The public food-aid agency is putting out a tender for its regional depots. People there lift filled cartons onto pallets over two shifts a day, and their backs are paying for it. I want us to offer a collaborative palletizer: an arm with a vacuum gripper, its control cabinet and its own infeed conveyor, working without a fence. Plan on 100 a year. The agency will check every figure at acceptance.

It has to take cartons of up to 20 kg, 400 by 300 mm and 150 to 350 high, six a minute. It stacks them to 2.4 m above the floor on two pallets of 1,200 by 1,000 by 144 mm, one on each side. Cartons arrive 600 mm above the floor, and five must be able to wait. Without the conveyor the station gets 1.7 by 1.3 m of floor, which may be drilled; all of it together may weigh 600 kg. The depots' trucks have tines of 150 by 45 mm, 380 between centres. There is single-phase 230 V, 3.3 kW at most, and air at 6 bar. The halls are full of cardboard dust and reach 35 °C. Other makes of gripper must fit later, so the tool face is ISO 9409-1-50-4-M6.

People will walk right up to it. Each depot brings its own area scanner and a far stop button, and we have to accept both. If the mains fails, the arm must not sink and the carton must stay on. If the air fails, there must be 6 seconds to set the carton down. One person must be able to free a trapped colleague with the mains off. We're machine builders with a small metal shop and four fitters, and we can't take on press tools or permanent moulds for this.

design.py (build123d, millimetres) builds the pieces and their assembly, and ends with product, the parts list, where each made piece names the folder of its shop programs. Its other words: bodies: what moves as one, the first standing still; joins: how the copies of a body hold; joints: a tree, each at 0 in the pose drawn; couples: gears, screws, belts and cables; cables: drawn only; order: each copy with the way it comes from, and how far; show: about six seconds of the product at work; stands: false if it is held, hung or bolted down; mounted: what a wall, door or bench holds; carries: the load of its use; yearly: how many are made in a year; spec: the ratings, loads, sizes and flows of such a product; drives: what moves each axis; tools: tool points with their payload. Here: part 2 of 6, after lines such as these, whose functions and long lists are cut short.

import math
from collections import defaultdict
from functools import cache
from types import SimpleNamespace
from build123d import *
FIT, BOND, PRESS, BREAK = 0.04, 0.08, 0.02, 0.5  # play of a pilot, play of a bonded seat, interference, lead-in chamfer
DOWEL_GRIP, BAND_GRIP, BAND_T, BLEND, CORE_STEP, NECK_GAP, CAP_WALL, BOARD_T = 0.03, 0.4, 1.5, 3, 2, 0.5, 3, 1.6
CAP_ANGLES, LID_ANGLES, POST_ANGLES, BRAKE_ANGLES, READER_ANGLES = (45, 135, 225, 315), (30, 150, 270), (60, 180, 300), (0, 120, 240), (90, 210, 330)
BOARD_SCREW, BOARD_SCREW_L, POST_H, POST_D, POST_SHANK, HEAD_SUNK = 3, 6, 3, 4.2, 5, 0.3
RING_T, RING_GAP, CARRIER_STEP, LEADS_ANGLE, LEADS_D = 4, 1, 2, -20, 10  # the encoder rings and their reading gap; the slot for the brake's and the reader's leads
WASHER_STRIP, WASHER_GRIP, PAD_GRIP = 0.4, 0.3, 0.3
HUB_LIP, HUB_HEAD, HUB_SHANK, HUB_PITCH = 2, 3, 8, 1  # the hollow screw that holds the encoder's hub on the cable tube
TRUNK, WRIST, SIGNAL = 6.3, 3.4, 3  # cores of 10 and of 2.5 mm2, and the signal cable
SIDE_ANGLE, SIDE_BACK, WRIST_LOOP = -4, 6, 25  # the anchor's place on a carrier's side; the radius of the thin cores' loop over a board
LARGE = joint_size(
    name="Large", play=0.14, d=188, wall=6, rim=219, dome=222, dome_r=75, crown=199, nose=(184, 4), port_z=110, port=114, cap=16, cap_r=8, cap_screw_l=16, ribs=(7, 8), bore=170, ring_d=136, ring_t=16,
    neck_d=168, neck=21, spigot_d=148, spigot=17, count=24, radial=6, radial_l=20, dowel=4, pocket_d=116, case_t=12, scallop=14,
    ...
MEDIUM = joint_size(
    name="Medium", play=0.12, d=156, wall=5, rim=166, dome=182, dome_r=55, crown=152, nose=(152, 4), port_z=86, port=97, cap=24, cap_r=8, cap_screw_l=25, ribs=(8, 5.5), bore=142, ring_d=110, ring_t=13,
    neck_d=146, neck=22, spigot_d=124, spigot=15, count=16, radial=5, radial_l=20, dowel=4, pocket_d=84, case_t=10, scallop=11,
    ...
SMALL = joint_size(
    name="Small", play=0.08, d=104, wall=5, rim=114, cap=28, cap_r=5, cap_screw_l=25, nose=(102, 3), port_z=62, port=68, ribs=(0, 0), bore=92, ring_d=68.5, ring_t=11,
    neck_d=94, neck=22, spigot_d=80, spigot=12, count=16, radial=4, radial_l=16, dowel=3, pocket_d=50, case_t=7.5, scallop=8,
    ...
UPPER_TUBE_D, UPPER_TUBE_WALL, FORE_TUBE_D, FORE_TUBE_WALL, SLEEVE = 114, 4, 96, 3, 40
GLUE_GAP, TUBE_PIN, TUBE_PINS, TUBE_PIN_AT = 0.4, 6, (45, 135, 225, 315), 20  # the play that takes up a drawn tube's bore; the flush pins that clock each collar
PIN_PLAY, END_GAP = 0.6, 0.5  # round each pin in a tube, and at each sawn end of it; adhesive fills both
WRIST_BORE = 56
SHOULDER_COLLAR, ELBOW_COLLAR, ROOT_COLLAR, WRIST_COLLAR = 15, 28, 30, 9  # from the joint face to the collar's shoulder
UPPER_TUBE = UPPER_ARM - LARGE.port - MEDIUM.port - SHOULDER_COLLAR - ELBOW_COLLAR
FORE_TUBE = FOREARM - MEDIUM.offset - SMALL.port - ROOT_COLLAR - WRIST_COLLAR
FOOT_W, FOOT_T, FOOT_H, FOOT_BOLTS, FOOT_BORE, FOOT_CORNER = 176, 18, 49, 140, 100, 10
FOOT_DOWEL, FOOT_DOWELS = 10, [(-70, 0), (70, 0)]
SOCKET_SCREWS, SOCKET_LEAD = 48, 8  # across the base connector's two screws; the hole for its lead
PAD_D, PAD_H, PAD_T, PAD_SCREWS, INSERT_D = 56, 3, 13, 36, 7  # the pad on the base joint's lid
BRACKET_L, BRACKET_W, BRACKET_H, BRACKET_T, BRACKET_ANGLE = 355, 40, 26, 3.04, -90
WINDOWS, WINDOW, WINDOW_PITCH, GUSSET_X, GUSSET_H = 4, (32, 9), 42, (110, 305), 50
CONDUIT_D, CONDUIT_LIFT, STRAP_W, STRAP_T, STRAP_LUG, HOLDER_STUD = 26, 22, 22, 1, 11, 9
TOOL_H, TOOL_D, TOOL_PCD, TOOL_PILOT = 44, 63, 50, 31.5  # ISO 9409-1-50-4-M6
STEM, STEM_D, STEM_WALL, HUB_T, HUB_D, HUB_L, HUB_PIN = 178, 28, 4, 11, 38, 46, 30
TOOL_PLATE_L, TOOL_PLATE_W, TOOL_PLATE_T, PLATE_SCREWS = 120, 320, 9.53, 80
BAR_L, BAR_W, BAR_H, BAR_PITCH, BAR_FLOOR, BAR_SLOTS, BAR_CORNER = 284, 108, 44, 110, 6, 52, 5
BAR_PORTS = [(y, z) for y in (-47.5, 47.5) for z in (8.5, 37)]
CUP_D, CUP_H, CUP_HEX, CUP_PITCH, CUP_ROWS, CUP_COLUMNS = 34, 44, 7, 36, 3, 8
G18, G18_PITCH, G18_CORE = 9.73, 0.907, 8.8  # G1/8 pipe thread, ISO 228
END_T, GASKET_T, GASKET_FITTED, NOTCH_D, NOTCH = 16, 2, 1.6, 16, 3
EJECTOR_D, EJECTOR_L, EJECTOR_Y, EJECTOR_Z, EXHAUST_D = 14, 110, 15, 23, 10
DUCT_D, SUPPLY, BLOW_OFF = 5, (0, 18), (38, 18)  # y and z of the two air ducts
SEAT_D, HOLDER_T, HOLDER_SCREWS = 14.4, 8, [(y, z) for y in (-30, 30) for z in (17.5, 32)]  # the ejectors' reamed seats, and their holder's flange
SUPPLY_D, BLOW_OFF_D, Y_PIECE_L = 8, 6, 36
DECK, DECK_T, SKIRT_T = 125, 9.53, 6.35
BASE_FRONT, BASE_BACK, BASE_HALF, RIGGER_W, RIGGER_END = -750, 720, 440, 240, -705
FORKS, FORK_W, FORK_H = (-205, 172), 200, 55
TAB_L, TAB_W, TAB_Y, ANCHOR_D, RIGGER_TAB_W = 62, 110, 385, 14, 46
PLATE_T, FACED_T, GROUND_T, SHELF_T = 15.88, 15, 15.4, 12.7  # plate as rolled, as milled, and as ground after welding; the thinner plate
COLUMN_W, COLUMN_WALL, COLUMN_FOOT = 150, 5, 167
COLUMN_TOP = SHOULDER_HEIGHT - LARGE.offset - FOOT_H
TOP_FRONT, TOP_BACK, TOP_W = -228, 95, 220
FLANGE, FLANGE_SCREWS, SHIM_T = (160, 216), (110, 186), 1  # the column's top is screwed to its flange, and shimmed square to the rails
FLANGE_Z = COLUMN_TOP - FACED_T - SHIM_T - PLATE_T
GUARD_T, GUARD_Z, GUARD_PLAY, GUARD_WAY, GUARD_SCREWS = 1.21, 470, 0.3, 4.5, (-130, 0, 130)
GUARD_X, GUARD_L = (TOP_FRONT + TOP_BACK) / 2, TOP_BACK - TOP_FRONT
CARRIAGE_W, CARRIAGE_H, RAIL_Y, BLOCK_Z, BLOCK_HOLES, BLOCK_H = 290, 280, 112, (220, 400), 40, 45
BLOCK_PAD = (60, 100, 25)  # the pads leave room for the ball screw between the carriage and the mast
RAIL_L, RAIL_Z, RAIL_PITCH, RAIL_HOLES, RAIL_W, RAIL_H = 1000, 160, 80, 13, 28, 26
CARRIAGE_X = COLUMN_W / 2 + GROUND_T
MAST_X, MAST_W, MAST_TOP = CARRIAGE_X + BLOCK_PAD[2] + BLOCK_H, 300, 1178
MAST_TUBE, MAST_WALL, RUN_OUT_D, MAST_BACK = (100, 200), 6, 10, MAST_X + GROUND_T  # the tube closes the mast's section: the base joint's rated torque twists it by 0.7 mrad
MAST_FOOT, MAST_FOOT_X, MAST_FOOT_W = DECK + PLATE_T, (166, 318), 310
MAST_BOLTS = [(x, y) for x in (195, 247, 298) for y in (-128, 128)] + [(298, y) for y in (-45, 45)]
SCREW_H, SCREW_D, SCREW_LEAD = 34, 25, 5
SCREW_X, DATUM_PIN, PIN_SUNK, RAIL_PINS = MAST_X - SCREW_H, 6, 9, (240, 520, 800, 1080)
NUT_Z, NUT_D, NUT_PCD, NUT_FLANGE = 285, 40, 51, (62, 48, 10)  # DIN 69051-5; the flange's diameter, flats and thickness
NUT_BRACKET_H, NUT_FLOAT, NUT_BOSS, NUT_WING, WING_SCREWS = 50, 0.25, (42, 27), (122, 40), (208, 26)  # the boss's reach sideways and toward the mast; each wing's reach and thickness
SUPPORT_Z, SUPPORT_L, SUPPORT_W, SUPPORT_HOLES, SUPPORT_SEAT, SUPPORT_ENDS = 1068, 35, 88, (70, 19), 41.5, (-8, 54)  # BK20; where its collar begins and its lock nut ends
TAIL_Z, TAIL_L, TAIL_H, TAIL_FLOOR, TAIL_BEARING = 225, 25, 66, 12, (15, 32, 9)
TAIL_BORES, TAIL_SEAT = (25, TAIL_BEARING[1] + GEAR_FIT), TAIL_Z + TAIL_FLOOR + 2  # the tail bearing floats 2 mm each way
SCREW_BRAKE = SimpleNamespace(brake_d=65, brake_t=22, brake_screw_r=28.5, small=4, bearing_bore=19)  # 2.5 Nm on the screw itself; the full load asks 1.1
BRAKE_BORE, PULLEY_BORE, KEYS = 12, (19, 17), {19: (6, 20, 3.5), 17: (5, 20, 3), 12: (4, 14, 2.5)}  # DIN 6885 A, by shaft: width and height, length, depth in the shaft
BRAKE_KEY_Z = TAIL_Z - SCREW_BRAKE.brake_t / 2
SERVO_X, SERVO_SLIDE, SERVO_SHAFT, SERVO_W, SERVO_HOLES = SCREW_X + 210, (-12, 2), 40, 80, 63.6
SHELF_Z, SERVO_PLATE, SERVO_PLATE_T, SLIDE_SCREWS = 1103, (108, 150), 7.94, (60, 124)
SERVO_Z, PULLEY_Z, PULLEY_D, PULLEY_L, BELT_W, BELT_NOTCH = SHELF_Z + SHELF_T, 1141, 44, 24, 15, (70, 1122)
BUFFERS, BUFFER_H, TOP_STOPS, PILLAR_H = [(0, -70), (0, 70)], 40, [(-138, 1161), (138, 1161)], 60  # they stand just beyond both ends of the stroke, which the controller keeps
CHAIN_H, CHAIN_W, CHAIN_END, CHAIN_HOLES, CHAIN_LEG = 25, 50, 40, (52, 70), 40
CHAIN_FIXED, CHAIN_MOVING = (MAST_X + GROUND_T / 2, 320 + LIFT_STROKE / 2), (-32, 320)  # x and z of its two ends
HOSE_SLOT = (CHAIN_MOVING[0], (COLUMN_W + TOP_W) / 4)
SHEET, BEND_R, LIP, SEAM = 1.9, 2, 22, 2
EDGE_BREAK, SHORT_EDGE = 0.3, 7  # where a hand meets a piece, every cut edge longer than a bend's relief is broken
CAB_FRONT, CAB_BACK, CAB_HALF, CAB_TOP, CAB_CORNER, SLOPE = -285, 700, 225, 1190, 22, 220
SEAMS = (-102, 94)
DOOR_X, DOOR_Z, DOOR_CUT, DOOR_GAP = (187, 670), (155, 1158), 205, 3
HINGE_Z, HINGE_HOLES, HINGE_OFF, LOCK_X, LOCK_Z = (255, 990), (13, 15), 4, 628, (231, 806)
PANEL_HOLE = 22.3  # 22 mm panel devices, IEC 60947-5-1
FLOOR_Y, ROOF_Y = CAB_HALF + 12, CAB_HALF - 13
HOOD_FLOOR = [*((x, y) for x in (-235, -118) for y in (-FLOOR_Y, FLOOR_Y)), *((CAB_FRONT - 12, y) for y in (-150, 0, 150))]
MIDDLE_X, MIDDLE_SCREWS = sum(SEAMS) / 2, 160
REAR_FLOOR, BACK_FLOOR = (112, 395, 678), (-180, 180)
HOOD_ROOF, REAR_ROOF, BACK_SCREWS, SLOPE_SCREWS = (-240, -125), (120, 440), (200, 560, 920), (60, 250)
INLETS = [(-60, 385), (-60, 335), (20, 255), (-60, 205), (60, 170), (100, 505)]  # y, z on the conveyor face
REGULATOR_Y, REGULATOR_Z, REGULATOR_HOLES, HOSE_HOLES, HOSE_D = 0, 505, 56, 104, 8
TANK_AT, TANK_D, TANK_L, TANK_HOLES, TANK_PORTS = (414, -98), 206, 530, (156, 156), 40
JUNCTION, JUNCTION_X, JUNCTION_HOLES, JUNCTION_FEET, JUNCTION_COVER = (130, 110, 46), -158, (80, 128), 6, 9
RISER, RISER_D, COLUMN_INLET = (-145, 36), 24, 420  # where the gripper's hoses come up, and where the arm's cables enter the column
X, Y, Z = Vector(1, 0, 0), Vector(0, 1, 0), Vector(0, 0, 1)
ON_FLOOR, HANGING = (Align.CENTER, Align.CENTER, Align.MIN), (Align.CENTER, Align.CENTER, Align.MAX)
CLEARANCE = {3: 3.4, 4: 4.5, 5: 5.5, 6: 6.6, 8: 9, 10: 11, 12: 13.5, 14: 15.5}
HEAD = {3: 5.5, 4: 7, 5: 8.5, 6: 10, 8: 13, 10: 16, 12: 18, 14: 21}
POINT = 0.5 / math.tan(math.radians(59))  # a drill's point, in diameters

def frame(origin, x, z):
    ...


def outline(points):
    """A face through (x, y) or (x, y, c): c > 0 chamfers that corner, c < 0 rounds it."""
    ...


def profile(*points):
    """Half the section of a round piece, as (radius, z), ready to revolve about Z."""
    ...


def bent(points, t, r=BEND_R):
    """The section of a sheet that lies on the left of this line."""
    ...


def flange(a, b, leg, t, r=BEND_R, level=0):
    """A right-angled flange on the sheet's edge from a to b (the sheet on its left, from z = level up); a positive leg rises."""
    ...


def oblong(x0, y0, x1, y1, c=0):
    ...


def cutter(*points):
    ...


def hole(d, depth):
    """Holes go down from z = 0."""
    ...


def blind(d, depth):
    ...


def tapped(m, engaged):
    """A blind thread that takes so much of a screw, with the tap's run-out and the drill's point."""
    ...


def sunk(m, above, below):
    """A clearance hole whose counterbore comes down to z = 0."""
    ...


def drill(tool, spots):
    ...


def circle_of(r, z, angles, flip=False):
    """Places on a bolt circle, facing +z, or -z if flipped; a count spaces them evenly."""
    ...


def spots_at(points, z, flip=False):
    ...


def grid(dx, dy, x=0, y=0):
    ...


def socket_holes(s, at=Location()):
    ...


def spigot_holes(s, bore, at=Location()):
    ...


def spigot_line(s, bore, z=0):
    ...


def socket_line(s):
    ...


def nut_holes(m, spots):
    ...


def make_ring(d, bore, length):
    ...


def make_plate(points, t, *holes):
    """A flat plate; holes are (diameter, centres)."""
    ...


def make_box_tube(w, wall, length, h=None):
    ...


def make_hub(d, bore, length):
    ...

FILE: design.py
def make_encoder_ring(s, on_tube):
    return make_hub(s.encoder_d, s.steady[1] + FIT if on_tube else s.bearing_bore - 4, RING_T)


def make_encoder_reader(s):
    with BuildPart() as reader:
        add(make_ring(s.carrier_bore - 0.2, s.tube_d + 3, BOARD_T))
        drill(hole(3.2, BOARD_T), circle_of(s.reader_screw_r, BOARD_T, READER_ANGLES))
    return reader.part


def make_encoder_hub(s):
    """The output ring and the steady bearing sit on either side of its collar; the cable tube slides in as far as its lip."""
    r, bore, front, bearing = s.steady[1] / 2 + PRESS / 4, (s.tube_d + BOND) / 2, s.output_ring + RING_T, s.tube_back + s.steady[3]
    lip = s.hub_thread / 2 + 0.15
    with BuildPart() as hub:
        revolve(profile((bore, front, BREAK), (r, front, 0.3), (r, s.output_ring), (r + 1, s.output_ring), (r + 1, bearing), (r, bearing), (r, s.tube_back, 0.3),
                        (lip, s.tube_back), (lip, s.tube_end), (bore, s.tube_end)), Axis.Z)
    return hub.part


def hub_hexagon(s):
    with BuildSketch() as hexagon:
        RegularPolygon(s.hub_flats / 2, 6, major_radius=False)
    return hexagon.face()


def make_hub_screw(s, flats=True):
    """It clamps the hub's lip on the cable tube's end, and its rounded mouth leads the cores out. Once it is out, the carrier comes off with the encoder; z = 0 lies on the hub."""
    r, bore, head = s.hub_thread / 2, s.tube_bore / 2 - 0.75, math.ceil(0.58 * s.hub_flats)
    with BuildPart() as screw:
        revolve(profile((bore, HUB_SHANK, 0.3), (r, HUB_SHANK, 0.6), (r, 0), (head, 0), (head, -HUB_HEAD, 0.5), (bore, -HUB_HEAD, -2)), Axis.Z)
        if flats:
            extrude(hub_hexagon(s), HUB_SHANK, both=True, mode=Mode.INTERSECT)
    return screw.part


def carrier_spots(s, z):
    return circle_of(s.carrier_screw_r, z, LID_ANGLES, flip=True)


def side_spot(s):
    return Location((0, 0, 0), (0, 0, SIDE_ANGLE)) * Location((s.carrier_d / 2, 0, s.can_back - SIDE_BACK), (0, 90, 0))


def make_board_carrier(s):
    """A cup over the brake. It centres the reader and the cable tube's steady bearing, and leads the bridge's heat into the can and the housing. Its slot slides over the brake's leads."""
    r, bore, mouth, floor = s.carrier_d / 2, s.carrier_bore / 2, s.can_back + CARRIER_STEP, s.reader - BOARD_T
    room, seat, bearing = s.encoder_d / 2 + 1, (s.steady[2] + FIT) / 2, s.tube_back + s.steady[3]
    with BuildPart() as carrier:
        revolve(profile((bore, mouth, BREAK), (r, mouth, BREAK), (r, s.carrier_back, BREAK), (seat - 1.5, s.carrier_back), (seat - 1.5, s.tube_back), (seat, s.tube_back), (seat, bearing, 0.3),
                        (room, bearing), (room, floor), (bore, floor)), Axis.Z)
        drill(sunk(s.small, s.carrier_screw_l, s.carrier_screw_l), carrier_spots(s, s.carrier_seat))
        drill(tapped(BOARD_SCREW, BOARD_SCREW_L - BOARD_T), circle_of(s.reader_screw_r, floor, READER_ANGLES))
        drill(blind(POST_D, POST_SHANK + 1), circle_of(s.post_r, s.carrier_back, POST_ANGLES, flip=True))
        drill(hole(BOARD_SCREW, r - bore + 1), [side_spot(s)])
        with Locations(Location((0, 0, s.brake_back - LEADS_D / 2), (0, 0, LEADS_ANGLE))):
            Box(s.carrier_d, LEADS_D, s.carrier_d, align=(Align.MIN, Align.CENTER, Align.MIN), mode=Mode.SUBTRACT)
    return carrier.part


def make_board_post():
    with BuildPart() as post:
        revolve(profile((BOARD_SCREW / 2, POST_H), (3, POST_H), (3, 0), (POST_D / 2 + PRESS, 0), (POST_D / 2 + PRESS, -POST_SHANK, 0.3), (BOARD_SCREW / 2, -POST_SHANK)), Axis.Z)
    return post.part


def make_anchor(d, height):
    """A tie mount on a stud. Its tie is drawn tight round two cores and the signal cable between them, which run along x."""
    with BuildPart() as anchor:
        with BuildSketch():
            RegularPolygon(HEAD[BOARD_SCREW] / 2, 6, major_radius=False)
        extrude(amount=height - d / 2 - 0.5)
        with BuildSketch(Plane.YZ):
            with Locations((0, height)):
                SlotCenterToCenter(d + SIGNAL, d + 2)
                SlotCenterToCenter(d + SIGNAL, d - 0.2, mode=Mode.SUBTRACT)
        extrude(amount=2, both=True)
        Cylinder(BOARD_SCREW / 2, BOARD_SCREW_L, align=HANGING)
    return anchor.part


def make_heat_pad(s):
    """It lies on the carrier, under the bridge's switches and shunts."""
    with BuildPart() as pad:
        with BuildSketch():
            with Locations(s.plugs["motor"]):
                Rectangle(*s.heat_pad)
            Circle(s.carrier_d / 2 - 1, mode=Mode.INTERSECT)
            Circle(s.steady[2] / 2 - 1, mode=Mode.SUBTRACT)
        extrude(amount=POST_H + PAD_GRIP)
    return pad.part


# ---------------------------------------------------------------- foot, links and conduit


def make_foot():
    """z runs down from the joint face."""
    s, top = LARGE, FOOT_H - FOOT_T
    with BuildPart() as foot:
        extrude(Plane.XY.offset(top) * outline(oblong(-FOOT_W / 2, -FOOT_W / 2, FOOT_W / 2, FOOT_W / 2, -FOOT_CORNER)), FOOT_T)
        revolve(profile((0, s.spigot + 1), *socket_line(s), (s.neck_d / 2, top), (0, top)), Axis.Z)
        drill(hole(FOOT_BORE, FOOT_H), spots_at([(0, 0)], FOOT_H))
        drill(hole(CLEARANCE[12], FOOT_T), spots_at(grid(FOOT_BOLTS, FOOT_BOLTS), FOOT_H))
        drill(blind(FOOT_DOWEL + 0.02, 13), spots_at(FOOT_DOWELS, FOOT_H))
        socket_holes(s)
        drill(tapped(4, 8), base_socket_spots())
        drill(hole(SOCKET_LEAD, (FOOT_W - FOOT_BORE) / 2 + 1), base_socket_spots(across=(0,)))
    return foot.part


def base_socket_spots(out=0, across=(-SOCKET_SCREWS / 2, SOCKET_SCREWS / 2)):
    return [frame((x, FOOT_W / 2 + out, FOOT_H - FOOT_T / 2), X, Y) for x in across]


def make_base_socket():
    """The service connector's hood, with its round dust cap; z = 0 lies on the foot."""
    with BuildPart() as hood:
        extrude(outline(oblong(-34, -8, 34, 37, -6)), 16)
        with Locations((0, 16, 16)):
            Cylinder(15, 5, align=ON_FLOOR)
        drill(sunk(4, 5, 12), spots_at([(-SOCKET_SCREWS / 2, 0), (SOCKET_SCREWS / 2, 0)], 12))
    return hood.part


def sleeve_line(tube_d, wall, z, way):
    """The sleeve that is bonded into a link's tube, from the collar's shoulder at z."""
    r = tube_d / 2 - wall
    return [(r - 4, z + way * SLEEVE, BREAK), (r - GLUE_GAP / 2, z + way * SLEEVE, 1), (r - GLUE_GAP / 2, z)]


def pin_spots(tube_d, z):
    """On a link tube's outside."""
    return [Location((0, 0, 0), (0, 0, a)) * Location((tube_d / 2, 0, z), (0, 90, 0)) for a in TUBE_PINS]


def sleeve_holes(tube_d, z):
    drill(hole(TUBE_PIN - DOWEL_GRIP, 9), pin_spots(tube_d, z))


def make_shoulder_collar():
    s, bore = LARGE, UPPER_TUBE_D - 2 * UPPER_TUBE_WALL - 8
    with BuildPart() as collar:
        revolve(profile(*sleeve_line(UPPER_TUBE_D, UPPER_TUBE_WALL, -SHOULDER_COLLAR, -1), (UPPER_TUBE_D / 2 + 2, -SHOULDER_COLLAR), (UPPER_TUBE_D / 2 + 8, -9),
                        (s.neck_d / 2 - 1, -9, 2), (s.neck_d / 2 - 1, 0, BREAK), *spigot_line(s, bore)), Axis.Z)
        spigot_holes(s, bore)
        sleeve_holes(UPPER_TUBE_D, -SHOULDER_COLLAR - TUBE_PIN_AT)
    return collar.part


def make_elbow_collar():
    s, bore = MEDIUM, UPPER_TUBE_D - 2 * UPPER_TUBE_WALL - 8
    with BuildPart() as collar:
        revolve(profile(*sleeve_line(UPPER_TUBE_D, UPPER_TUBE_WALL, -ELBOW_COLLAR, -1), (UPPER_TUBE_D / 2 + 4, -ELBOW_COLLAR, 2), (UPPER_TUBE_D / 2 + 6, -14, -8),
                        (s.neck_d / 2 - 1, -7), (s.neck_d / 2 - 1, 0, BREAK), *spigot_line(s, bore)), Axis.Z)
        spigot_holes(s, bore)
        sleeve_holes(UPPER_TUBE_D, -ELBOW_COLLAR - TUBE_PIN_AT)
    return collar.part


def make_root_collar():
    s, sleeve = MEDIUM, sleeve_line(FORE_TUBE_D, FORE_TUBE_WALL, ROOT_COLLAR, 1)
    with BuildPart() as collar:
        revolve(profile(*socket_line(s), (s.neck_d / 2, s.band + 3, 2), (FORE_TUBE_D / 2 + 6, ROOT_COLLAR - 6, -6), (FORE_TUBE_D / 2 + 2, ROOT_COLLAR), *sleeve[::-1], (sleeve[0][0], s.spigot + 1, BREAK)), Axis.Z)
        socket_holes(s)
        sleeve_holes(FORE_TUBE_D, ROOT_COLLAR + TUBE_PIN_AT)
    return collar.part


def make_wrist_collar():
    s, sleeve, bore = SMALL, sleeve_line(FORE_TUBE_D, FORE_TUBE_WALL, -WRIST_COLLAR, -1), WRIST_BORE
    with BuildPart() as collar:
        revolve(profile(*sleeve, (FORE_TUBE_D / 2, -WRIST_COLLAR), (FORE_TUBE_D / 2, 0, 1), *spigot_line(s, bore), (bore / 2, -WRIST_COLLAR, BREAK), (sleeve[0][0], -WRIST_COLLAR)), Axis.Z)
        spigot_holes(s, bore)
        sleeve_holes(FORE_TUBE_D, -WRIST_COLLAR - TUBE_PIN_AT)
    return collar.part


def tube_pin_spots(d, length):
    return pin_spots(d, TUBE_PIN_AT - END_GAP) + pin_spots(d, length - END_GAP - TUBE_PIN_AT)


def make_link_tube(d, wall, length):
    """length lies between the collars' shoulders. The bonding fixture sets it, and sets the link's two axes parallel; the pins are potted in their wide holes."""
    with BuildPart() as tube:
        add(make_ring(d, d - 2 * wall, length - 2 * END_GAP))
        chamfer(tube.edges().filter_by(GeomType.CIRCLE), EDGE_BREAK)
        drill(hole(TUBE_PIN + PIN_PLAY, wall + 1), tube_pin_spots(d, length))
    return tube.part


def make_upper_tube():
    return make_link_tube(UPPER_TUBE_D, UPPER_TUBE_WALL, UPPER_TUBE)


def make_forearm_tube():
    return make_link_tube(FORE_TUBE_D, FORE_TUBE_WALL, FORE_TUBE)


def make_conduit_bracket():
    """A channel, open upward, that carries the conduit round behind the shoulder."""
    w = BRACKET_W / 2
    with BuildPart() as bracket:
        extrude(Plane.YZ.offset(-PAD_D / 2) * bent([(-w, BRACKET_H), (-w, 0), (w, 0), (w, BRACKET_H)], BRACKET_T, 3), BRACKET_L + PAD_D / 2 + 14)
        drill(hole(CLEARANCE[5], BRACKET_T), spots_at([(-PAD_SCREWS / 2, 0), (PAD_SCREWS / 2, 0)], BRACKET_T))
        drill(hole(CLEARANCE[6], BRACKET_T), spots_at([(BRACKET_L, 0)], BRACKET_T))
        with BuildSketch(Plane.XZ):
            with Locations([(BRACKET_L - WINDOW_PITCH * (k + 0.5), BRACKET_H - WINDOW[1]) for k in range(WINDOWS)]):
                RectangleRounded(*WINDOW, 1.5)
        extrude(amount=w, both=True, mode=Mode.SUBTRACT)
    return bracket.part


def make_bracket_gusset():
    start, end = GUSSET_X
    with BuildPart() as gusset:
        with BuildSketch():
            add(outline([(start, 0), (start, -GUSSET_H, -6), (end, -GUSSET_H), (end, 0)]))
            with Locations((end, -GUSSET_H)):
                Circle(GUSSET_H - 5, mode=Mode.SUBTRACT)
        extrude(amount=BRACKET_T)
    return gusset.part


def make_strap(d):
    """A stainless band with its screw lock, which carries a conduit holder on +x."""
    with BuildPart() as strap:
        with BuildSketch():
            Circle(d / 2 + STRAP_T)
            with Locations((d / 2, 0)):
                Rectangle(2 * STRAP_LUG, 20)
            Circle(d / 2, mode=Mode.SUBTRACT)
        extrude(amount=STRAP_W / 2, both=True)
        with BuildSketch(Plane.XZ.offset(10), Plane.XZ.offset(-15)):
            with Locations((d / 2 + STRAP_LUG / 2 + 0.5, 0)):
                RegularPolygon(4, 6, major_radius=False, rotation=30)
        extrude(amount=5)
        drill(hole(6, STRAP_LUG - 1), [frame((d / 2 + STRAP_LUG, 0, 0), Z, X)])
    return strap.part


def make_conduit_holder():
    """A hinged eye on an M6 stud; the conduit runs along x."""
    with BuildPart() as holder:
        with BuildSketch(Plane.YZ):
            with Locations((0, CONDUIT_LIFT)):
                Circle(CONDUIT_D / 2 + 5)
                Rectangle(12, CONDUIT_D + 16)
            Rectangle(18, 10, align=(Align.CENTER, Align.MIN))
            with Locations((0, CONDUIT_LIFT)):
                Circle(CONDUIT_D / 2 + 0.5, mode=Mode.SUBTRACT)
        extrude(amount=8, both=True)
        Cylinder(3, HOLDER_STUD, align=HANGING)
    return holder.part


# ---------------------------------------------------------------- the gripper; z runs from the wrist toward the carton

TOOL_SCREWS = (45, 135, 225, 315)


def make_tool_flange():
    """Its face is ISO 9409-1-50-4-M6."""
    s = SMALL
    with BuildPart() as part:
        revolve(profile(*socket_line(s), (s.neck_d / 2, 20, 1), (39, 20), (39, 33, 1), (TOOL_D / 2, 33), (TOOL_D / 2, TOOL_H, BREAK), (TOOL_PILOT / 2, TOOL_H, BREAK), (TOOL_PILOT / 2, TOOL_H - 6),
                        (10, TOOL_H - 6), (10, s.spigot + 1, BREAK)), Axis.Z)
        socket_holes(s)
        drill(tapped(6, 20 - HUB_T), circle_of(TOOL_PCD / 2, TOOL_H, TOOL_SCREWS))
        drill(blind(6, 8), circle_of(TOOL_PCD / 2, TOOL_H, 1))
    return part.part


def cross_spot(r, z):
    return frame((0, r, z), X, Y)


def make_stem_hub():
    """Its flange mates with ISO 9409-1-50-4-M6."""
    pilot, socket = (TOOL_PILOT - FIT) / 2, (STEM_D + BOND) / 2
    with BuildPart() as hub:
        revolve(profile((10, -4, BREAK), (pilot, -4, BREAK), (pilot, 0), (TOOL_D / 2, 0, BREAK), (TOOL_D / 2, HUB_T, BREAK), (HUB_D / 2, HUB_T), (HUB_D / 2, HUB_L, 2), (socket, HUB_L, BREAK), (socket, HUB_T), (10, HUB_T)), Axis.Z)
        drill(hole(CLEARANCE[6], HUB_T), circle_of(TOOL_PCD / 2, HUB_T, TOOL_SCREWS))
        drill(hole(6.1, HUB_T), circle_of(TOOL_PCD / 2, HUB_T, 1))
        drill(hole(6 - DOWEL_GRIP, HUB_D), [cross_spot(HUB_D / 2, HUB_PIN)])
    return hub.part


def stem_pin_spots():
    return [cross_spot(STEM_D / 2, z - HUB_T - END_GAP) for z in (HUB_PIN, STEM - HUB_PIN)]


def make_stem_tube():
    """It is bonded in a fixture, like the links' tubes."""
    with BuildPart() as tube:
        add(make_ring(STEM_D, STEM_D - 2 * STEM_WALL, STEM - 2 * (HUB_T + END_GAP)))
        drill(hole(6 + PIN_PLAY, STEM_D), stem_pin_spots())
    return tube.part


BAR_SCREWS = [p for y in (-BAR_PITCH / 2, BAR_PITCH / 2) for p in grid(PLATE_SCREWS, BAR_SLOTS, y=y)]
CUP_SPOTS = [((i - (CUP_COLUMNS - 1) / 2) * CUP_PITCH, (j - (CUP_ROWS - 1) / 2) * CUP_PITCH) for i in range(CUP_COLUMNS) for j in range(CUP_ROWS)]


def make_tool_plate():
    side = TOOL_PCD / math.sqrt(2)
    return make_plate(oblong(-TOOL_PLATE_L / 2, -TOOL_PLATE_W / 2, TOOL_PLATE_L / 2, TOOL_PLATE_W / 2, -5), TOOL_PLATE_T, (TOOL_PILOT + 0.3, [(0, 0)]), (6, grid(side, side)), (CLEARANCE[6], BAR_SCREWS))


def mirrored(half):
    return half + [(-p[0], *p[1:]) for p in half[::-1]]


def bar_section():
    """The extrusion's outside and its chamber, as (y, z): two slots for nuts on top, and a groove and a fine line in each side."""
    w, slot, floor = BAR_W / 2, BAR_SLOTS / 2, BAR_H - BAR_FLOOR
    outside = [(slot - 3.3, 0), (slot - 3.3, 3), (slot - 6, 3), (slot - 6, 10), (slot + 6, 10), (slot + 6, 3), (slot + 3.3, 3), (slot + 3.3, 0),
               (w, 0, -BAR_CORNER), (w, 19), (w - 4, 19), (w - 4, 25), (w, 25), (w, 29.4), (w - 0.6, 30), (w, 30.6), (w, BAR_H, -2)]
    chamber = [(slot - 8.5, 3, -1), (slot - 8.5, 12.5, -1), (slot + 8.5, 12.5, -1), (slot + 8.5, 3, -1), (w - 11.5, 3, -1), (w - 11.5, 13.5, -1), (w - 7, 13.5, -1), (w - 7, 32, -1), (w - 11.5, 32, -1), (w - 11.5, floor, -0.5)]
    return outline(mirrored(outside)), outline(mirrored(chamber))


def make_vacuum_bar():
    outside, chamber = bar_section()
    end = Plane.YZ.offset(-BAR_L / 2)
    with BuildPart() as bar:
        extrude(end * outside, BAR_L)
        extrude(end * chamber, BAR_L, mode=Mode.SUBTRACT)
        drill(hole(3.3, BAR_L), [frame((BAR_L / 2, y, z), Y, X) for y, z in BAR_PORTS])
        drill(hole(4, 14), [frame((way * BAR_L / 2, y, z), Y, X * way) for y, z in BAR_PORTS for way in (-1, 1)])
        drill(hole(G18, BAR_FLOOR + 0.5), spots_at(CUP_SPOTS, BAR_H))
    return bar.part


END_FACE = [(-BAR_W / 2, 0, -BAR_CORNER), (BAR_W / 2, 0, -BAR_CORNER), (BAR_W / 2, BAR_H, -2), (-BAR_W / 2, BAR_H, -2)]
NOTCHES = [(y + math.copysign(3, y), z + math.copysign(3, z - BAR_H / 2)) for y, z in BAR_PORTS]
EXHAUSTS = [(-EJECTOR_Y, EJECTOR_Z), (EJECTOR_Y, EJECTOR_Z)]


def make_end_cap(ports=False):
    """x and y are the bar's y and z; z = 0 lies on the gasket."""
    with BuildPart() as cap:
        extrude(outline(END_FACE), END_T)
        drill(hole(NOTCH_D, NOTCH), spots_at(NOTCHES, END_T))
        drill(hole(CLEARANCE[4], END_T), spots_at(BAR_PORTS, END_T))
        if ports:
            drill(hole(EXHAUST_D, END_T), spots_at(EXHAUSTS, END_T))
            drill(tapped(4, 10), spots_at(HOLDER_SCREWS, 0, flip=True))
            for y, z in (SUPPLY, BLOW_OFF):
                drill(cutter((0, 1), (G18 / 2, 1), (G18 / 2, -9), (G18_CORE / 2, -9), (G18_CORE / 2, -z - 3), (0, -z - 3 - G18_CORE * POINT)), [frame((y, 0, END_T / 2), X, -Y)])
                drill(hole(DUCT_D, END_T / 2), spots_at([(y, z)], 0, flip=True))
    return cap.part


def make_end_gasket():
    return make_plate(END_FACE, GASKET_T, (CLEARANCE[4], BAR_PORTS + HOLDER_SCREWS), (EXHAUST_D, EXHAUSTS), (DUCT_D, [SUPPLY, BLOW_OFF]))


def holder_spots(points):
    return [frame((BAR_L / 2, y, z), Y, X) for y, z in points]


def make_ejector_holder():
    """Two sleeves with the air duct between them, on a flange that four screws draw against the port cap's gasket"""
    end, floor, length = BAR_L / 2, BAR_H - BAR_FLOOR - 0.4, EJECTOR_L + 11
    with BuildPart() as holder:
        with BuildSketch(Plane.YZ.offset(end)):
            with Locations(EXHAUSTS):
                Circle(EJECTOR_D / 2 + 3)
            with Locations((0, (SUPPLY[1] + EJECTOR_Z) / 2)):
                Rectangle(2 * EJECTOR_Y, 15)
        extrude(amount=-length)
        extrude(Plane.YZ.offset(end) * outline(oblong(-42, 12.9, 42, floor, -1)), -HOLDER_T)
        with Locations([(end - EJECTOR_L / 2, y, z + 2) for y, z in EXHAUSTS]):
            Box(50, 10, EJECTOR_D, align=ON_FLOOR, mode=Mode.SUBTRACT)
        # Between the two seats the bore is relieved, so that the seals pass the window untouched
        seat, relief, depth = SEAT_D / 2, EJECTOR_D / 2 + 0.9, EJECTOR_L + 0.5
        drill(cutter((0, 0), (relief, 0), (seat, -2), (seat, -12), (relief, -15), (relief, 15 - EJECTOR_L), (seat, 12 - EJECTOR_L), (seat, -depth), (0, -depth - SEAT_D * POINT)), holder_spots(EXHAUSTS))
        drill(hole(DUCT_D + 3, EJECTOR_L + 8), holder_spots(EXHAUSTS))
        drill(hole(DUCT_D, EJECTOR_L + 7), holder_spots((SUPPLY, BLOW_OFF)))
        drill(hole(CLEARANCE[4], HOLDER_T), holder_spots(HOLDER_SCREWS))
        with Locations((end - EJECTOR_L - 4, 0, (SUPPLY[1] + EJECTOR_Z) / 2)):
            Box(DUCT_D, 2 * EJECTOR_Y, 7, mode=Mode.SUBTRACT)
    return holder.part


EJECTOR_SEALS = (5, EJECTOR_L - 5)


def make_ejector():
    """Air enters at z = 0 and leaves at the far end; it draws through the windows in its side."""
    r = EJECTOR_D / 2
    with BuildPart() as ejector:
        revolve(profile((1.5, 0), (r, 0), (r, 12), (r - 1, 12), (r - 1, EJECTOR_L - 12), (r, EJECTOR_L - 12), (r, EJECTOR_L), (4.5, EJECTOR_L)), Axis.Z)
        drill(cutter((r - 1, -1.1), (r + 1, -1.1), (r + 1, 1.1), (r - 1, 1.1)), [Location((0, 0, z)) for z in EJECTOR_SEALS])
        drill(hole(5, 2 * r), [cross_spot(r, EJECTOR_L / 2 + z) for z in (-14, 14)])
    return ejector.part


def make_cup_stem():
    """G1/8 on a hexagon, with a flow restrictor and a barb for the cup."""
    with BuildPart() as stem:
        with BuildSketch():
            RegularPolygon(7, 6, major_radius=False)
        extrude(amount=CUP_HEX)
        revolve(profile((0, -5.5), (G18 / 2, -5.5), (G18 / 2, 1), (4, 1), (4, CUP_HEX + 9), (0, CUP_HEX + 9)), Axis.Z)
        drill(hole(3, 30), spots_at([(0, 0)], CUP_HEX + 10))
    return stem.part

def make_cup():
    """Two and a half bellows."""
    r, waist = CUP_D / 2, 9.5
    with BuildPart() as cup:
        revolve(profile((4, 0), (8, 0), (8, 10), (r, 18.5), (r, 19.5), (waist, 25), (r, 30.5), (r, 31.5), (waist, 37), (r, CUP_H - 1), (r, CUP_H), (r - 1.5, CUP_H),
                        (waist - 2.5, 37), (r - 2.5, 31), (waist - 2.5, 25), (r - 2.5, 19), (6, 11), (4, 11)), Axis.Z)
    return cup.part


def make_air_fitting(tube):
    """A push-in fitting, G1/8."""
    with BuildPart() as fitting:
        with BuildSketch():
            RegularPolygon(tube / 2 + 3, 6, major_radius=False)
        extrude(amount=tube + 6)
        Cylinder(tube / 2 + 2, tube + 10, align=ON_FLOOR)
        Cylinder(G18 / 2, 6, align=HANGING)
        drill(hole(tube + 0.1, 12), spots_at([(0, 0)], tube + 10))
        drill(hole(DUCT_D, tube + 17), spots_at([(0, 0)], tube + 10))
    return fitting.part


def y_outlets(tube):
    return [(way * (tube / 2 + 2.5), 0) for way in (-1, 1)]


def make_y_piece(tube):
    """A push-in branch: one hose enters at z = 0, and two leave at the far end."""
    r, middle = tube / 2 + 3, Y_PIECE_L / 2
    with BuildPart() as branch:
        Cylinder(r, middle, align=ON_FLOOR)
        with BuildSketch(Plane.XY.offset(middle - 3)):
            with Locations(y_outlets(tube)):
                Circle(r)
        extrude(amount=middle + 3)
        drill(hole(tube + 0.1, middle), spots_at([(0, 0)], 0, flip=True) + spots_at(y_outlets(tube), Y_PIECE_L))
        with Locations((0, 0, middle)):
            Box(tube + 5, tube - 3, 3, mode=Mode.SUBTRACT)
    return branch.part


def make_hose_tie():
    """Drawn tight round two supply hoses that lie side by side."""
    with BuildPart() as tie:
        with BuildSketch():
            SlotCenterToCenter(SUPPLY_D, SUPPLY_D + 2)
            with Locations((0, SUPPLY_D / 2 + 2.5)):
                Rectangle(5, 4)
            SlotCenterToCenter(SUPPLY_D, SUPPLY_D - 0.4, mode=Mode.SUBTRACT)
        extrude(amount=1.8, both=True)
    return tie.part


def make_slot_nut():
    return make_plate(oblong(-9, -5.7, 9, 5.7, 1), 5, (6, [(0, 0)]))


# ---------------------------------------------------------------- the base

SKIRT_H = DECK - DECK_T
RIGGER_BACK = BASE_FRONT + RIGGER_W
FLOOR_SCREWS = [*HOOD_FLOOR, *((MIDDLE_X + x * MIDDLE_SCREWS / 2, y * FLOOR_Y) for x in (-1, 1) for y in (-1, 1)),
                *((x, y * FLOOR_Y) for x in REAR_FLOOR for y in (-1, 1)), *((CAB_BACK + 12, y) for y in BACK_FLOOR)]


def make_deck():
    corners = [(BASE_FRONT, RIGGER_END, -3), (RIGGER_BACK, RIGGER_END, -3), (RIGGER_BACK, -BASE_HALF, -5), (BASE_BACK, -BASE_HALF, -3), (BASE_BACK, BASE_HALF, -3), (BASE_FRONT, BASE_HALF, -3)]
    return make_plate(corners, DECK_T, (10, MAST_BOLTS), (8, BUFFERS), (5, FLOOR_SCREWS + grid(*TANK_HOLES, *TANK_AT)))


def make_side_skirt(start):
    """It runs from x = start to the base's back, with both fork openings."""
    notches = [p for x in FORKS for p in ((x - FORK_W / 2, 0), (x - FORK_W / 2, FORK_H, -6), (x + FORK_W / 2, FORK_H, -6), (x + FORK_W / 2, 0))]
    return make_plate([(start, 0), *notches, (BASE_BACK, 0), (BASE_BACK, SKIRT_H), (start, SKIRT_H)], SKIRT_T)


def make_skirt(length, height=SKIRT_H):
    return make_plate(oblong(0, 0, length, height), SKIRT_T)


def make_anchor_tab():
    return make_plate([(0, -TAB_W / 2), (TAB_L, -TAB_W / 2, -6), (TAB_L, TAB_W / 2, -6), (0, TAB_W / 2)], SKIRT_T, (ANCHOR_D, [(TAB_L - 22, 0)]))


def make_tab_gusset():
    return make_plate([(0, 0), (26, 0), (26, 48), (0, 64)], SKIRT_T)


def make_rigger_tab():
    length = -BASE_HALF - RIGGER_END
    return make_plate([(0, 0), (RIGGER_TAB_W, 0, -4), (RIGGER_TAB_W, length), (0, length)], SKIRT_T, (ANCHOR_D, [(RIGGER_TAB_W / 2, length - 60)]))


# ---------------------------------------------------------------- the lift

RAIL_SCREWS = [RAIL_Z + (RAIL_L - (RAIL_HOLES - 1) * RAIL_PITCH) / 2 + k * RAIL_PITCH for k in range(RAIL_HOLES)]
BLOCKS = [(y, z) for y in (-RAIL_Y, RAIL_Y) for z in BLOCK_Z]
BLOCK_SCREWS = [p for y, z in BLOCKS for p in grid(BLOCK_HOLES, BLOCK_HOLES, y, z)]
NUT_SCREWS = (45, 90, 135, 225, 270, 315)
BRACKET_SCREWS = grid(*WING_SCREWS, y=NUT_BRACKET_H / 2)
SUPPORT_SCREWS = grid(*SUPPORT_HOLES, y=SUPPORT_L / 2)
TAIL_SCREWS = [(way * SUPPORT_HOLES[0] / 2, TAIL_L / 2) for way in (-1, 1)]
BEARING_SCREWS = [(y, z + base) for base, spots in ((SUPPORT_Z, SUPPORT_SCREWS), (TAIL_Z, TAIL_SCREWS)) for y, z in spots]
# As y and z: four beside the master rail, and two under and one beside each bearing block
DATUM_PINS = [(RAIL_Y - (RAIL_W + DATUM_PIN) / 2, z) for z in RAIL_PINS] + [p for z, length in ((SUPPORT_Z, SUPPORT_L), (TAIL_Z, TAIL_L)) for p in (
    *((way * (SUPPORT_W / 2 - DATUM_PIN), z - DATUM_PIN / 2) for way in (-1, 1)), ((SUPPORT_W + DATUM_PIN) / 2, z + length / 2))]
COLUMN_L = FLANGE_Z - COLUMN_FOOT


def make_mast_foot():
    """It stands back from the mast's face, out of the grinding wheel's way."""
    return make_plate(oblong(MAST_FOOT_X[0], -MAST_FOOT_W / 2, MAST_FOOT_X[1], MAST_FOOT_W / 2, -5), PLATE_T, (CLEARANCE[10], MAST_BOLTS))


def mast_edge_spots():
    return [frame((-MAST_W / 2, CHAIN_FIXED[1] + v, GROUND_T / 2), Y, -X) for v in CHAIN_HOLES]


def datum_spots():
    return spots_at([(-y, z) for y, z in DATUM_PINS], GROUND_T)


def make_mast(blind_holes=True):
    """Its ground face lies up; x and y are the station's -y and z. The belt passes through the notch."""
    half, (notch, floor) = MAST_W / 2, BELT_NOTCH
    with BuildPart() as mast:
        add(make_plate(mirrored([(notch / 2, floor, -8), (notch / 2, MAST_TOP), (half, MAST_TOP), (half, MAST_FOOT)]), GROUND_T,
                       (8, [(y, z) for y in (-RAIL_Y, RAIL_Y) for z in RAIL_SCREWS] + TOP_STOPS + BEARING_SCREWS)))
        if blind_holes:
            drill(tapped(5, 7), mast_edge_spots())
            drill(blind(DATUM_PIN - DOWEL_GRIP, PIN_SUNK + 1), datum_spots())
    return mast.part


def run_out_spots():
    return [frame((-MAST_TUBE[0] / 2, y, z - MAST_FOOT), Y, -X) for y, z in BEARING_SCREWS]


def make_mast_tube():
    """Its holes give the mast's drill and tap their run-out."""
    with BuildPart() as tube:
        add(make_box_tube(MAST_TUBE[0], MAST_WALL, SHELF_Z - MAST_FOOT, MAST_TUBE[1]))
        drill(hole(RUN_OUT_D, MAST_WALL + 1), run_out_spots())
    return tube.part


def make_shelf():
    """It caps the mast's tube, and the servo hangs through its window."""
    (w, h), half, end, clear = MAST_TUBE, SERVO_PLATE[1] / 2, SERVO_X + SERVO_PLATE[0] / 2 + 5, SERVO_W / 2 + 2
    with BuildPart() as shelf:
        add(make_plate([(MAST_BACK, -h / 2), (MAST_BACK + w, -h / 2), (end, -half, -8), (end, half, -8), (MAST_BACK + w, h / 2), (MAST_BACK, h / 2)], SHELF_T, (6, grid(*SLIDE_SCREWS, SERVO_X))))
        extrude(outline(oblong(SERVO_X - clear + SERVO_SLIDE[0], -clear, SERVO_X + clear + SERVO_SLIDE[1], clear, -3)), SHELF_T, mode=Mode.SUBTRACT)
    return shelf.part


def make_servo_plate():
    """It slides on the shelf to slacken and tighten the belt."""
    (w, h), (slack, tight) = SERVO_PLATE, SERVO_SLIDE
    with BuildPart() as plate:
        add(make_plate(oblong(-w / 2, -h / 2, w / 2, h / 2, -6), SERVO_PLATE_T, (70.5, [(0, 0)]), (6, grid(SERVO_HOLES, SERVO_HOLES))))
        with BuildSketch():
            with Locations(grid(*SLIDE_SCREWS, -(slack + tight) / 2)):
                SlotCenterToCenter(tight - slack, CLEARANCE[6])
        extrude(amount=SERVO_PLATE_T, mode=Mode.SUBTRACT)
    return plate.part


def rail_section(play):
    w = RAIL_W / 2 + play
    return outline(mirrored([(w, 0), (w, 13 - play), (w - 3, 16 - play), (w - 3, 18 + play), (w, 21 + play), (w, RAIL_H + play)]))


def make_rail():
    """Profile rail, size 30, DIN 645; it runs along z and stands on y = 0."""
    with BuildPart() as rail:
        extrude(rail_section(0), RAIL_L)
        drill(sunk(8, 13, RAIL_H), [frame((0, RAIL_H - 12, z - RAIL_Z), X, Y) for z in RAIL_SCREWS])
    return rail.part


def make_rail_block():
    with BuildPart() as block:
        extrude(outline(oblong(-30, 6, 30, BLOCK_H, 1)), 49, both=True)
        extrude(rail_section(0.03), 49, both=True, mode=Mode.SUBTRACT)
        drill(hole(8, 11), [frame((x, BLOCK_H, z), X, Y) for x, z in grid(BLOCK_HOLES, BLOCK_HOLES)])
    return block.part


def make_column():
    with BuildPart() as column:
        add(make_box_tube(COLUMN_W, COLUMN_WALL, COLUMN_L))
        drill(hole(22, COLUMN_WALL + 1), [cross_spot(COLUMN_W / 2, COLUMN_INLET - COLUMN_FOOT)])
    return column.part


def make_carriage():
    """It is welded to both corners of the column, and so leads the nut's load into the side walls. Its ground face lies up."""
    z = sum(BLOCK_Z) / 2
    return make_plate(oblong(-CARRIAGE_W / 2, z - CARRIAGE_H / 2, CARRIAGE_W / 2, z + CARRIAGE_H / 2, -3), GROUND_T, (CLEARANCE[8], BLOCK_SCREWS), (CLEARANCE[10], [(y, NUT_Z + v) for y, v in BRACKET_SCREWS]))


def make_block_pad():
    """The four are ground as a set. They are a little longer than the rail blocks, and meet the top stops first."""
    w, length, t = BLOCK_PAD
    return make_plate(oblong(-w / 2, -length / 2, w / 2, length / 2), t, (CLEARANCE[8], grid(BLOCK_HOLES, BLOCK_HOLES)))


def make_column_flange():
    w, h = FLANGE
    return make_plate(oblong(-w / 2, -h / 2, w / 2, h / 2, -8), PLATE_T, (FOOT_BORE, [(0, 0)]), (CLEARANCE[10], grid(*FLANGE_SCREWS)))


def guard_spots(z, sides=(-1, 1), out=0):
    return [frame((GUARD_X + x, way * (TOP_W / 2 + out), z), X, Y * way) for way in sides for x in GUARD_SCREWS]


def guard_outline(grow=0, back=TOP_BACK):
    return oblong(TOP_FRONT - grow, -TOP_W / 2 - grow, back + grow, TOP_W / 2 + grow, -2 - grow)


def make_column_top():
    with BuildPart() as top:
        add(make_plate(guard_outline(), FACED_T, (FOOT_BORE, [(0, 0)]), (RISER_D, [RISER]), (12, grid(FOOT_BOLTS, FOOT_BOLTS)), (10, grid(*FLANGE_SCREWS)),
                       (FOOT_DOWEL - DOWEL_GRIP, FOOT_DOWELS), (5, grid(*JUNCTION_HOLES, JUNCTION_X))))
        drill(tapped(4, 7), guard_spots(FACED_T / 2))
    return top.part


def make_guard_frame():
    """It is welded round the column, pushed against two of its faces, and ends behind the carriage's ground face; the hoses pass through its slot."""
    play = 0.3
    w = COLUMN_W / 2 + play
    with BuildPart() as plate:
        with BuildSketch():
            add(outline(guard_outline(back=CARRIAGE_X - 2)))
            with Locations((play, play)):
                RectangleRounded(2 * w, 2 * w, 2 * COLUMN_WALL - 2, mode=Mode.SUBTRACT)
            add(outline(oblong(TOP_FRONT + 15, 15 - TOP_W / 2, -w - 10, TOP_W / 2 - 15, -8)), mode=Mode.SUBTRACT)
            with Locations(HOSE_SLOT):
                SlotOverall(30, 14, mode=Mode.SUBTRACT)
        extrude(amount=DECK_T)
        drill(tapped(4, 7), guard_spots(DECK_T / 2))
    return plate.part


def make_column_guard():
    """One of two halves that close round the column's top and the guard frame."""
    x, y = GUARD_L / 2 + GUARD_PLAY, TOP_W / 2
    with BuildPart() as guard:
        extrude(Plane.XY.offset(GUARD_Z) * bent([(x, -0.5), (x, -y), (-x, -y), (-x, -0.5)], GUARD_T, 1.5), COLUMN_TOP - GUARD_Z)
        drill(hole(CLEARANCE[4], 3), [frame((u, -y - GUARD_T, z), X, -Y) for u in GUARD_SCREWS for z in (GUARD_Z + DECK_T / 2, COLUMN_TOP - FACED_T / 2)])
    return guard.part


def chain_arm_spots():
    return [frame(((MAST_W - COLUMN_W) / 2, v, SHELF_T / 2), Y, X) for v in CHAIN_HOLES]


def make_chain_arm():
    with BuildPart() as arm:
        add(make_plate(oblong(0, 0, (MAST_W - COLUMN_W) / 2, 2 * CHAIN_END), SHELF_T))
        drill(tapped(5, 7), chain_arm_spots())
    return arm.part


def make_chain_end():
    """The chain's end link with its strain relief and lug; the chain leaves it toward -y."""
    with BuildPart() as end:
        with Locations((0, CHAIN_END / 2, CHAIN_W / 2)):
            Box(CHAIN_H, CHAIN_END, CHAIN_W)
            Box(CHAIN_H - 7, CHAIN_END, CHAIN_W - 10, mode=Mode.SUBTRACT)
        with Locations((0, 1.5 * CHAIN_END, 0)):
            Box(CHAIN_H, CHAIN_END, 5, align=ON_FLOOR)
        drill(hole(CLEARANCE[5], 5), spots_at([(0, v) for v in CHAIN_HOLES], 5))
    return end.part


def nut_bracket_outline():
    (reach, t), (boss, nose), back = NUT_WING, NUT_BOSS, CARRIAGE_X - SCREW_X
    half = [(back, reach, -2), (back + t, reach, -2), (back + t, boss, -10), (nose, boss, -6)]
    return outline(half + [(x, -y, c) for x, y, c in half[::-1]])


def wing_spots():
    return [frame((CARRIAGE_X - SCREW_X, y, z), Y, -X) for y, z in BRACKET_SCREWS]


def make_nut_bracket():
    """A solid block on the carriage's ground face. The ball nut's flange is screwed to its underside, z = 0, and floats in its bore until then."""
    bore = NUT_D / 2 + NUT_FLOAT
    with BuildPart() as bracket:
        extrude(nut_bracket_outline(), NUT_BRACKET_H)
        drill(cutter((0, 0), (bore + BREAK, 0), (bore, BREAK), (bore, NUT_BRACKET_H), (0, NUT_BRACKET_H)), [Location()])
        drill(tapped(6, 15), circle_of(NUT_PCD / 2, 0, NUT_SCREWS, flip=True))
        drill(tapped(10, 20), wing_spots())
    return bracket.part


def make_pillar():
    return make_ring(20, 9, PILLAR_H)


def make_buffer():
    with BuildPart() as buffer:
        revolve(profile((0, -10), (4, -10), (4, 0), (15, 0), (15, BUFFER_H, -3), (0, BUFFER_H)), Axis.Z)
    return buffer.part


def block_spots(points, height=SUPPORT_SEAT):
    """On a bearing block, so high above the mast's face, which lies toward +x."""
    return [frame((SCREW_H - height, y, z), Y, -X) for y, z in points]


def make_support(inner):
    """The screw's fixed bearing, BK20, with its cover and its lock nut above."""
    (collar, nut), side, shoulder, top = SUPPORT_ENDS, SUPPORT_W / 2, SCREW_H - 50, SCREW_H - 60
    with BuildPart() as support:
        if inner:
            revolve(profile((10, collar), (15, collar), (15, 4), (19, 4), (19, 32), (15, 32), (15, nut), (10, nut)), Axis.Z)
        else:
            extrude(outline([(SCREW_H, -side), (SCREW_H, side), (shoulder, side), (shoulder, 26), (top, 26), (top, -26), (shoulder, -26), (shoulder, -side)]), SUPPORT_L)
            Box(50, 50, SUPPORT_L + 8, align=ON_FLOOR)
            drill(cutter((0, -1), (15.05, -1), (15.05, 3.95), (19.05, 3.95), (19.05, 32.05), (15.05, 32.05), (15.05, nut), (0, nut)), [Location()])
            drill(sunk(8, 10, SUPPORT_SEAT), block_spots(SUPPORT_SCREWS))
    return support.part


def tail_outline():
    return outline(oblong(SCREW_H - TAIL_H, -SUPPORT_W / 2, SCREW_H, SUPPORT_W / 2, -1))


def make_tail_block():
    """It steadies the screw's lower end, and carries its brake underneath."""
    way, seat = (d / 2 for d in TAIL_BORES)
    with BuildPart() as block:
        extrude(tail_outline(), TAIL_L)
        drill(cutter((0, 0), (way, 0), (way, TAIL_FLOOR), (seat, TAIL_FLOOR), (seat, TAIL_L - BREAK), (seat + BREAK, TAIL_L), (0, TAIL_L)), [Location()])
        drill(sunk(8, TAIL_H, SUPPORT_SEAT), block_spots(TAIL_SCREWS))
        drill(tapped(SCREW_BRAKE.small, 7), circle_of(SCREW_BRAKE.brake_screw_r, 0, BRAKE_ANGLES, flip=True))
    return block.part


def make_key(shaft_d, grip=0):
    """It lies in a shaft along z, on its +y side; with a grip, it is the seat that holds it."""
    w, length, deep = KEYS[shaft_d]
    with BuildPart() as key:
        with BuildSketch(Plane.XZ.offset(deep - shaft_d / 2)):
            SlotOverall(length - grip, w - grip, rotation=90)
        extrude(amount=-w)
    return key.part


def key_top(shaft_d):
    w, _, deep = KEYS[shaft_d]
    return shaft_d / 2 - deep + w


def keyway(shaft_d):
    w = KEYS[shaft_d][0] + FIT
    return Solid.make_box(w, key_top(shaft_d) + 0.3, 60, Plane((-w / 2, 0, -30)))


def make_ball_screw():
    """From below: the seats of the brake, the tail bearing, the fixed bearing and the pulley."""
    brake, tail, journal, end, r = (BRAKE_BORE - FIT) / 2, TAIL_BEARING[0] / 2 + PRESS / 4, 10 + PRESS / 2, (PULLEY_BORE[1] - FIT) / 2, SCREW_D / 2
    bottom, low, (high, locked), top = TAIL_Z + 2 - SCREW_BRAKE.brake_t, TAIL_SEAT + TAIL_BEARING[2], (SUPPORT_Z + z for z in SUPPORT_ENDS), PULLEY_Z + PULLEY_L / 2
    with BuildPart() as screw:
        revolve(profile((0, bottom), (brake, bottom, BREAK), (brake, TAIL_SEAT - 2), (tail, TAIL_SEAT - 2, BREAK), (tail, low), (tail + 2, low), (tail + 2, low + 6), (r, low + 6, 1),
                        (r, high), (journal, high), (journal, locked, BREAK), (end, locked), (end, top, BREAK), (0, top)), Axis.Z)
        drill(make_key(BRAKE_BORE, PRESS), [Location((0, 0, BRAKE_KEY_Z))])
        drill(make_key(PULLEY_BORE[1], PRESS), [Location((0, 0, PULLEY_Z))])
    return screw.part


def make_screw_brake_disc():
    bore, hub, rim, end = BRAKE_BORE / 2, SCREW_BRAKE.bearing_bore / 2 + 1.5, SCREW_BRAKE.brake_screw_r - SCREW_BRAKE.small - 0.5, 2 - SCREW_BRAKE.brake_t
    with BuildPart() as disc:
        revolve(profile((bore, -1.5, BREAK), (hub, -1.5), (hub, -3), (rim, -3), (rim, -6), (hub, -6), (hub, end), (bore, end)), Axis.Z)
        add(keyway(BRAKE_BORE), mode=Mode.SUBTRACT)
    return disc.part


def make_ball_nut():
    """DIN 69051-5, 25 x 5, with its six plain holes; its flange bears the bracket from below."""
    (d, flats, t), bore = NUT_FLANGE, SCREW_D / 2 + 0.03
    with BuildPart() as nut:
        revolve(profile((bore, -t), (d / 2, -t), (d / 2, 0), (NUT_D / 2, 0), (NUT_D / 2, 42, BREAK), (bore, 42)), Axis.Z)
        Box(flats, d, 100, mode=Mode.INTERSECT)
        drill(hole(CLEARANCE[6], t), circle_of(NUT_PCD / 2, 0, NUT_SCREWS))
    return nut.part


def make_servo():
    """An 80 mm frame, with its brake and encoder; z = 0 lies on its plate."""
    w = SERVO_W / 2
    with BuildPart() as servo:
        extrude(outline(oblong(-w, -w, w, w, 3)), 8)
        extrude(outline(oblong(-w, -w, w, w, 26)), 175)
        Cylinder(35, 3, align=HANGING)
        drill(hole(19.1, 63), spots_at([(0, 0)], -3, flip=True))
        drill(hole(CLEARANCE[6], 8), spots_at(grid(SERVO_HOLES, SERVO_HOLES), 8))
    return servo.part


def make_servo_shaft():
    with BuildPart() as shaft:
        Cylinder((PULLEY_BORE[0] - FIT) / 2, SERVO_SHAFT + 60, align=ON_FLOOR)
        drill(make_key(PULLEY_BORE[0], PRESS), [Location((0, 0, SERVO_Z + SERVO_SHAFT - PULLEY_Z))])
    return shaft.part


def make_pulley(bore):
    r, end, teeth = PULLEY_D / 2, PULLEY_L / 2, BELT_W / 2 + 1
    with BuildPart() as pulley:
        revolve(profile((bore / 2, -end), (r + 3, -end), (r + 3, -teeth), (r, -teeth), (r, teeth), (r + 3, teeth), (r + 3, end), (bore / 2, end)), Axis.Z)
        add(keyway(bore), mode=Mode.SUBTRACT)
        drill(hole(6, r - key_top(bore)), [cross_spot(r, 0)])
    return pulley.part


def belt_loop(r0, r1, span):
    lean = math.asin((r0 - r1) / span)
    way = Vector(math.cos(lean), math.sin(lean))
    a, b = way * r0, Vector(0, span) + way * r1
    c, d = Vector(-b.X, b.Y), Vector(-a.X, a.Y)
    return Wire([Edge.make_line(a, b), Edge.make_three_point_arc(b, (0, span + r1), c), Edge.make_line(c, d), Edge.make_three_point_arc(d, (0, -r0), a)])


def make_lift_belt():
    r, span = PULLEY_D / 2, SERVO_X - SCREW_X
    with BuildPart() as belt:
        extrude(Face(belt_loop(r + 3, r + 3, span), [belt_loop(r, r, span)]), BELT_W / 2, both=True)
    return belt.part


# ---------------------------------------------------------------- the cabinet; side panels lie with x along it, y up and z toward the near side

WALL_TOP, TURN_IN = CAB_TOP - SHEET, BEND_R + SHEET
HOOD_BACK = SEAMS[0] - SEAM / 2
HOOD_LINE = [(HOOD_BACK, CAB_HALF), (CAB_FRONT + CAB_CORNER, CAB_HALF), (CAB_FRONT, CAB_HALF - CAB_CORNER), (CAB_FRONT, CAB_CORNER - CAB_HALF), (CAB_FRONT + CAB_CORNER, -CAB_HALF), (HOOD_BACK, -CAB_HALF)]
HOOD_TOP_SCREWS = [*((x, y) for x in HOOD_ROOF for y in (-ROOF_Y, ROOF_Y)), *((CAB_FRONT + 13, y) for y in (-150, 150))]
MIDDLE_TOP_SCREWS = [(MIDDLE_X + x * MIDDLE_SCREWS / 2, y) for x in (-1, 1) for y in (-ROOF_Y, ROOF_Y)]
SLOPE_FRAME = frame((CAB_BACK - SLOPE, 0, CAB_TOP), Y, (1, 0, 1))  # its y runs up the slope
BACK_FRAME, FRONT_FRAME = frame((CAB_BACK, 0, 0), Y, X), frame((CAB_FRONT, 0, 0), -Y, -X)
NEAR_FRAME, FAR_FRAME = frame((0, SHEET - CAB_HALF, 0), X, -Y), frame((0, CAB_HALF, 0), X, -Y)
FRONT_INLETS = [(-y, z) for y, z in INLETS]
REGULATOR_SCREWS = [(-REGULATOR_Y + x * REGULATOR_HOLES / 2, REGULATOR_Z) for x in (-1, 1)]
HOSE_WAYS = [(-REGULATOR_Y + x * HOSE_HOLES / 2, REGULATOR_Z - 10) for x in (-1, 1)]
HINGE_SCREWS = [(DOOR_X[0] - DOOR_GAP / 2 + way * HINGE_HOLES[0], z + k * HINGE_HOLES[1]) for way in (-1, 1) for z in HINGE_Z for k in (-1, 0, 1)]


def console_screws():
    """Where the console is screwed to the side panels: roof, slope and back."""
    sides = (-ROOF_Y, ROOF_Y)
    return [spots_at([*MIDDLE_TOP_SCREWS[2:], *((x, y) for x in REAR_ROOF for y in sides)], CAB_TOP), [SLOPE_FRAME * Location((y, -v, 0)) for v in SLOPE_SCREWS for y in sides],
            [BACK_FRAME * Location((y, z, 0)) for z in BACK_SCREWS for y in sides]]


def make_hood():
    top, setback = WALL_TOP - TURN_IN, TURN_IN * math.tan(math.pi / 8)
    lip_x, lip_y = CAB_FRONT + CAB_CORNER + setback + 6, CAB_HALF - CAB_CORNER - setback - 6
    with BuildPart() as hood:
        extrude(Plane.XY.offset(DECK + SHEET) * bent(HOOD_LINE, SHEET), top - DECK - SHEET)
        for wall, start, end in ((NEAR_FRAME, lip_x, HOOD_BACK), (FRONT_FRAME * Location((0, 0, -SHEET)), -lip_y, lip_y)):
            add(wall * flange((end, top), (start, top), -LIP, SHEET))
        add(FAR_FRAME * flange((HOOD_BACK, top), (lip_x, top), LIP, SHEET))
        for y0, y1 in ((-CAB_HALF, -lip_y), (lip_y, CAB_HALF)):  # the corners end a little below the lips' bends, as their relief
            extrude(Plane.XY.offset(top) * outline(oblong(CAB_FRONT, y0, lip_x, y1)), -1, mode=Mode.SUBTRACT)
        nut_holes(4, spots_at(HOOD_TOP_SCREWS, WALL_TOP) + [FRONT_FRAME * p for p in spots_at(REGULATOR_SCREWS, 0)])
        drill(hole(PANEL_HOLE, 3), [FRONT_FRAME * p for p in spots_at(FRONT_INLETS, 0)])
        drill(hole(HOSE_D + 4, 3), [FRONT_FRAME * p for p in spots_at(HOSE_WAYS, 0)])
    return hood.part
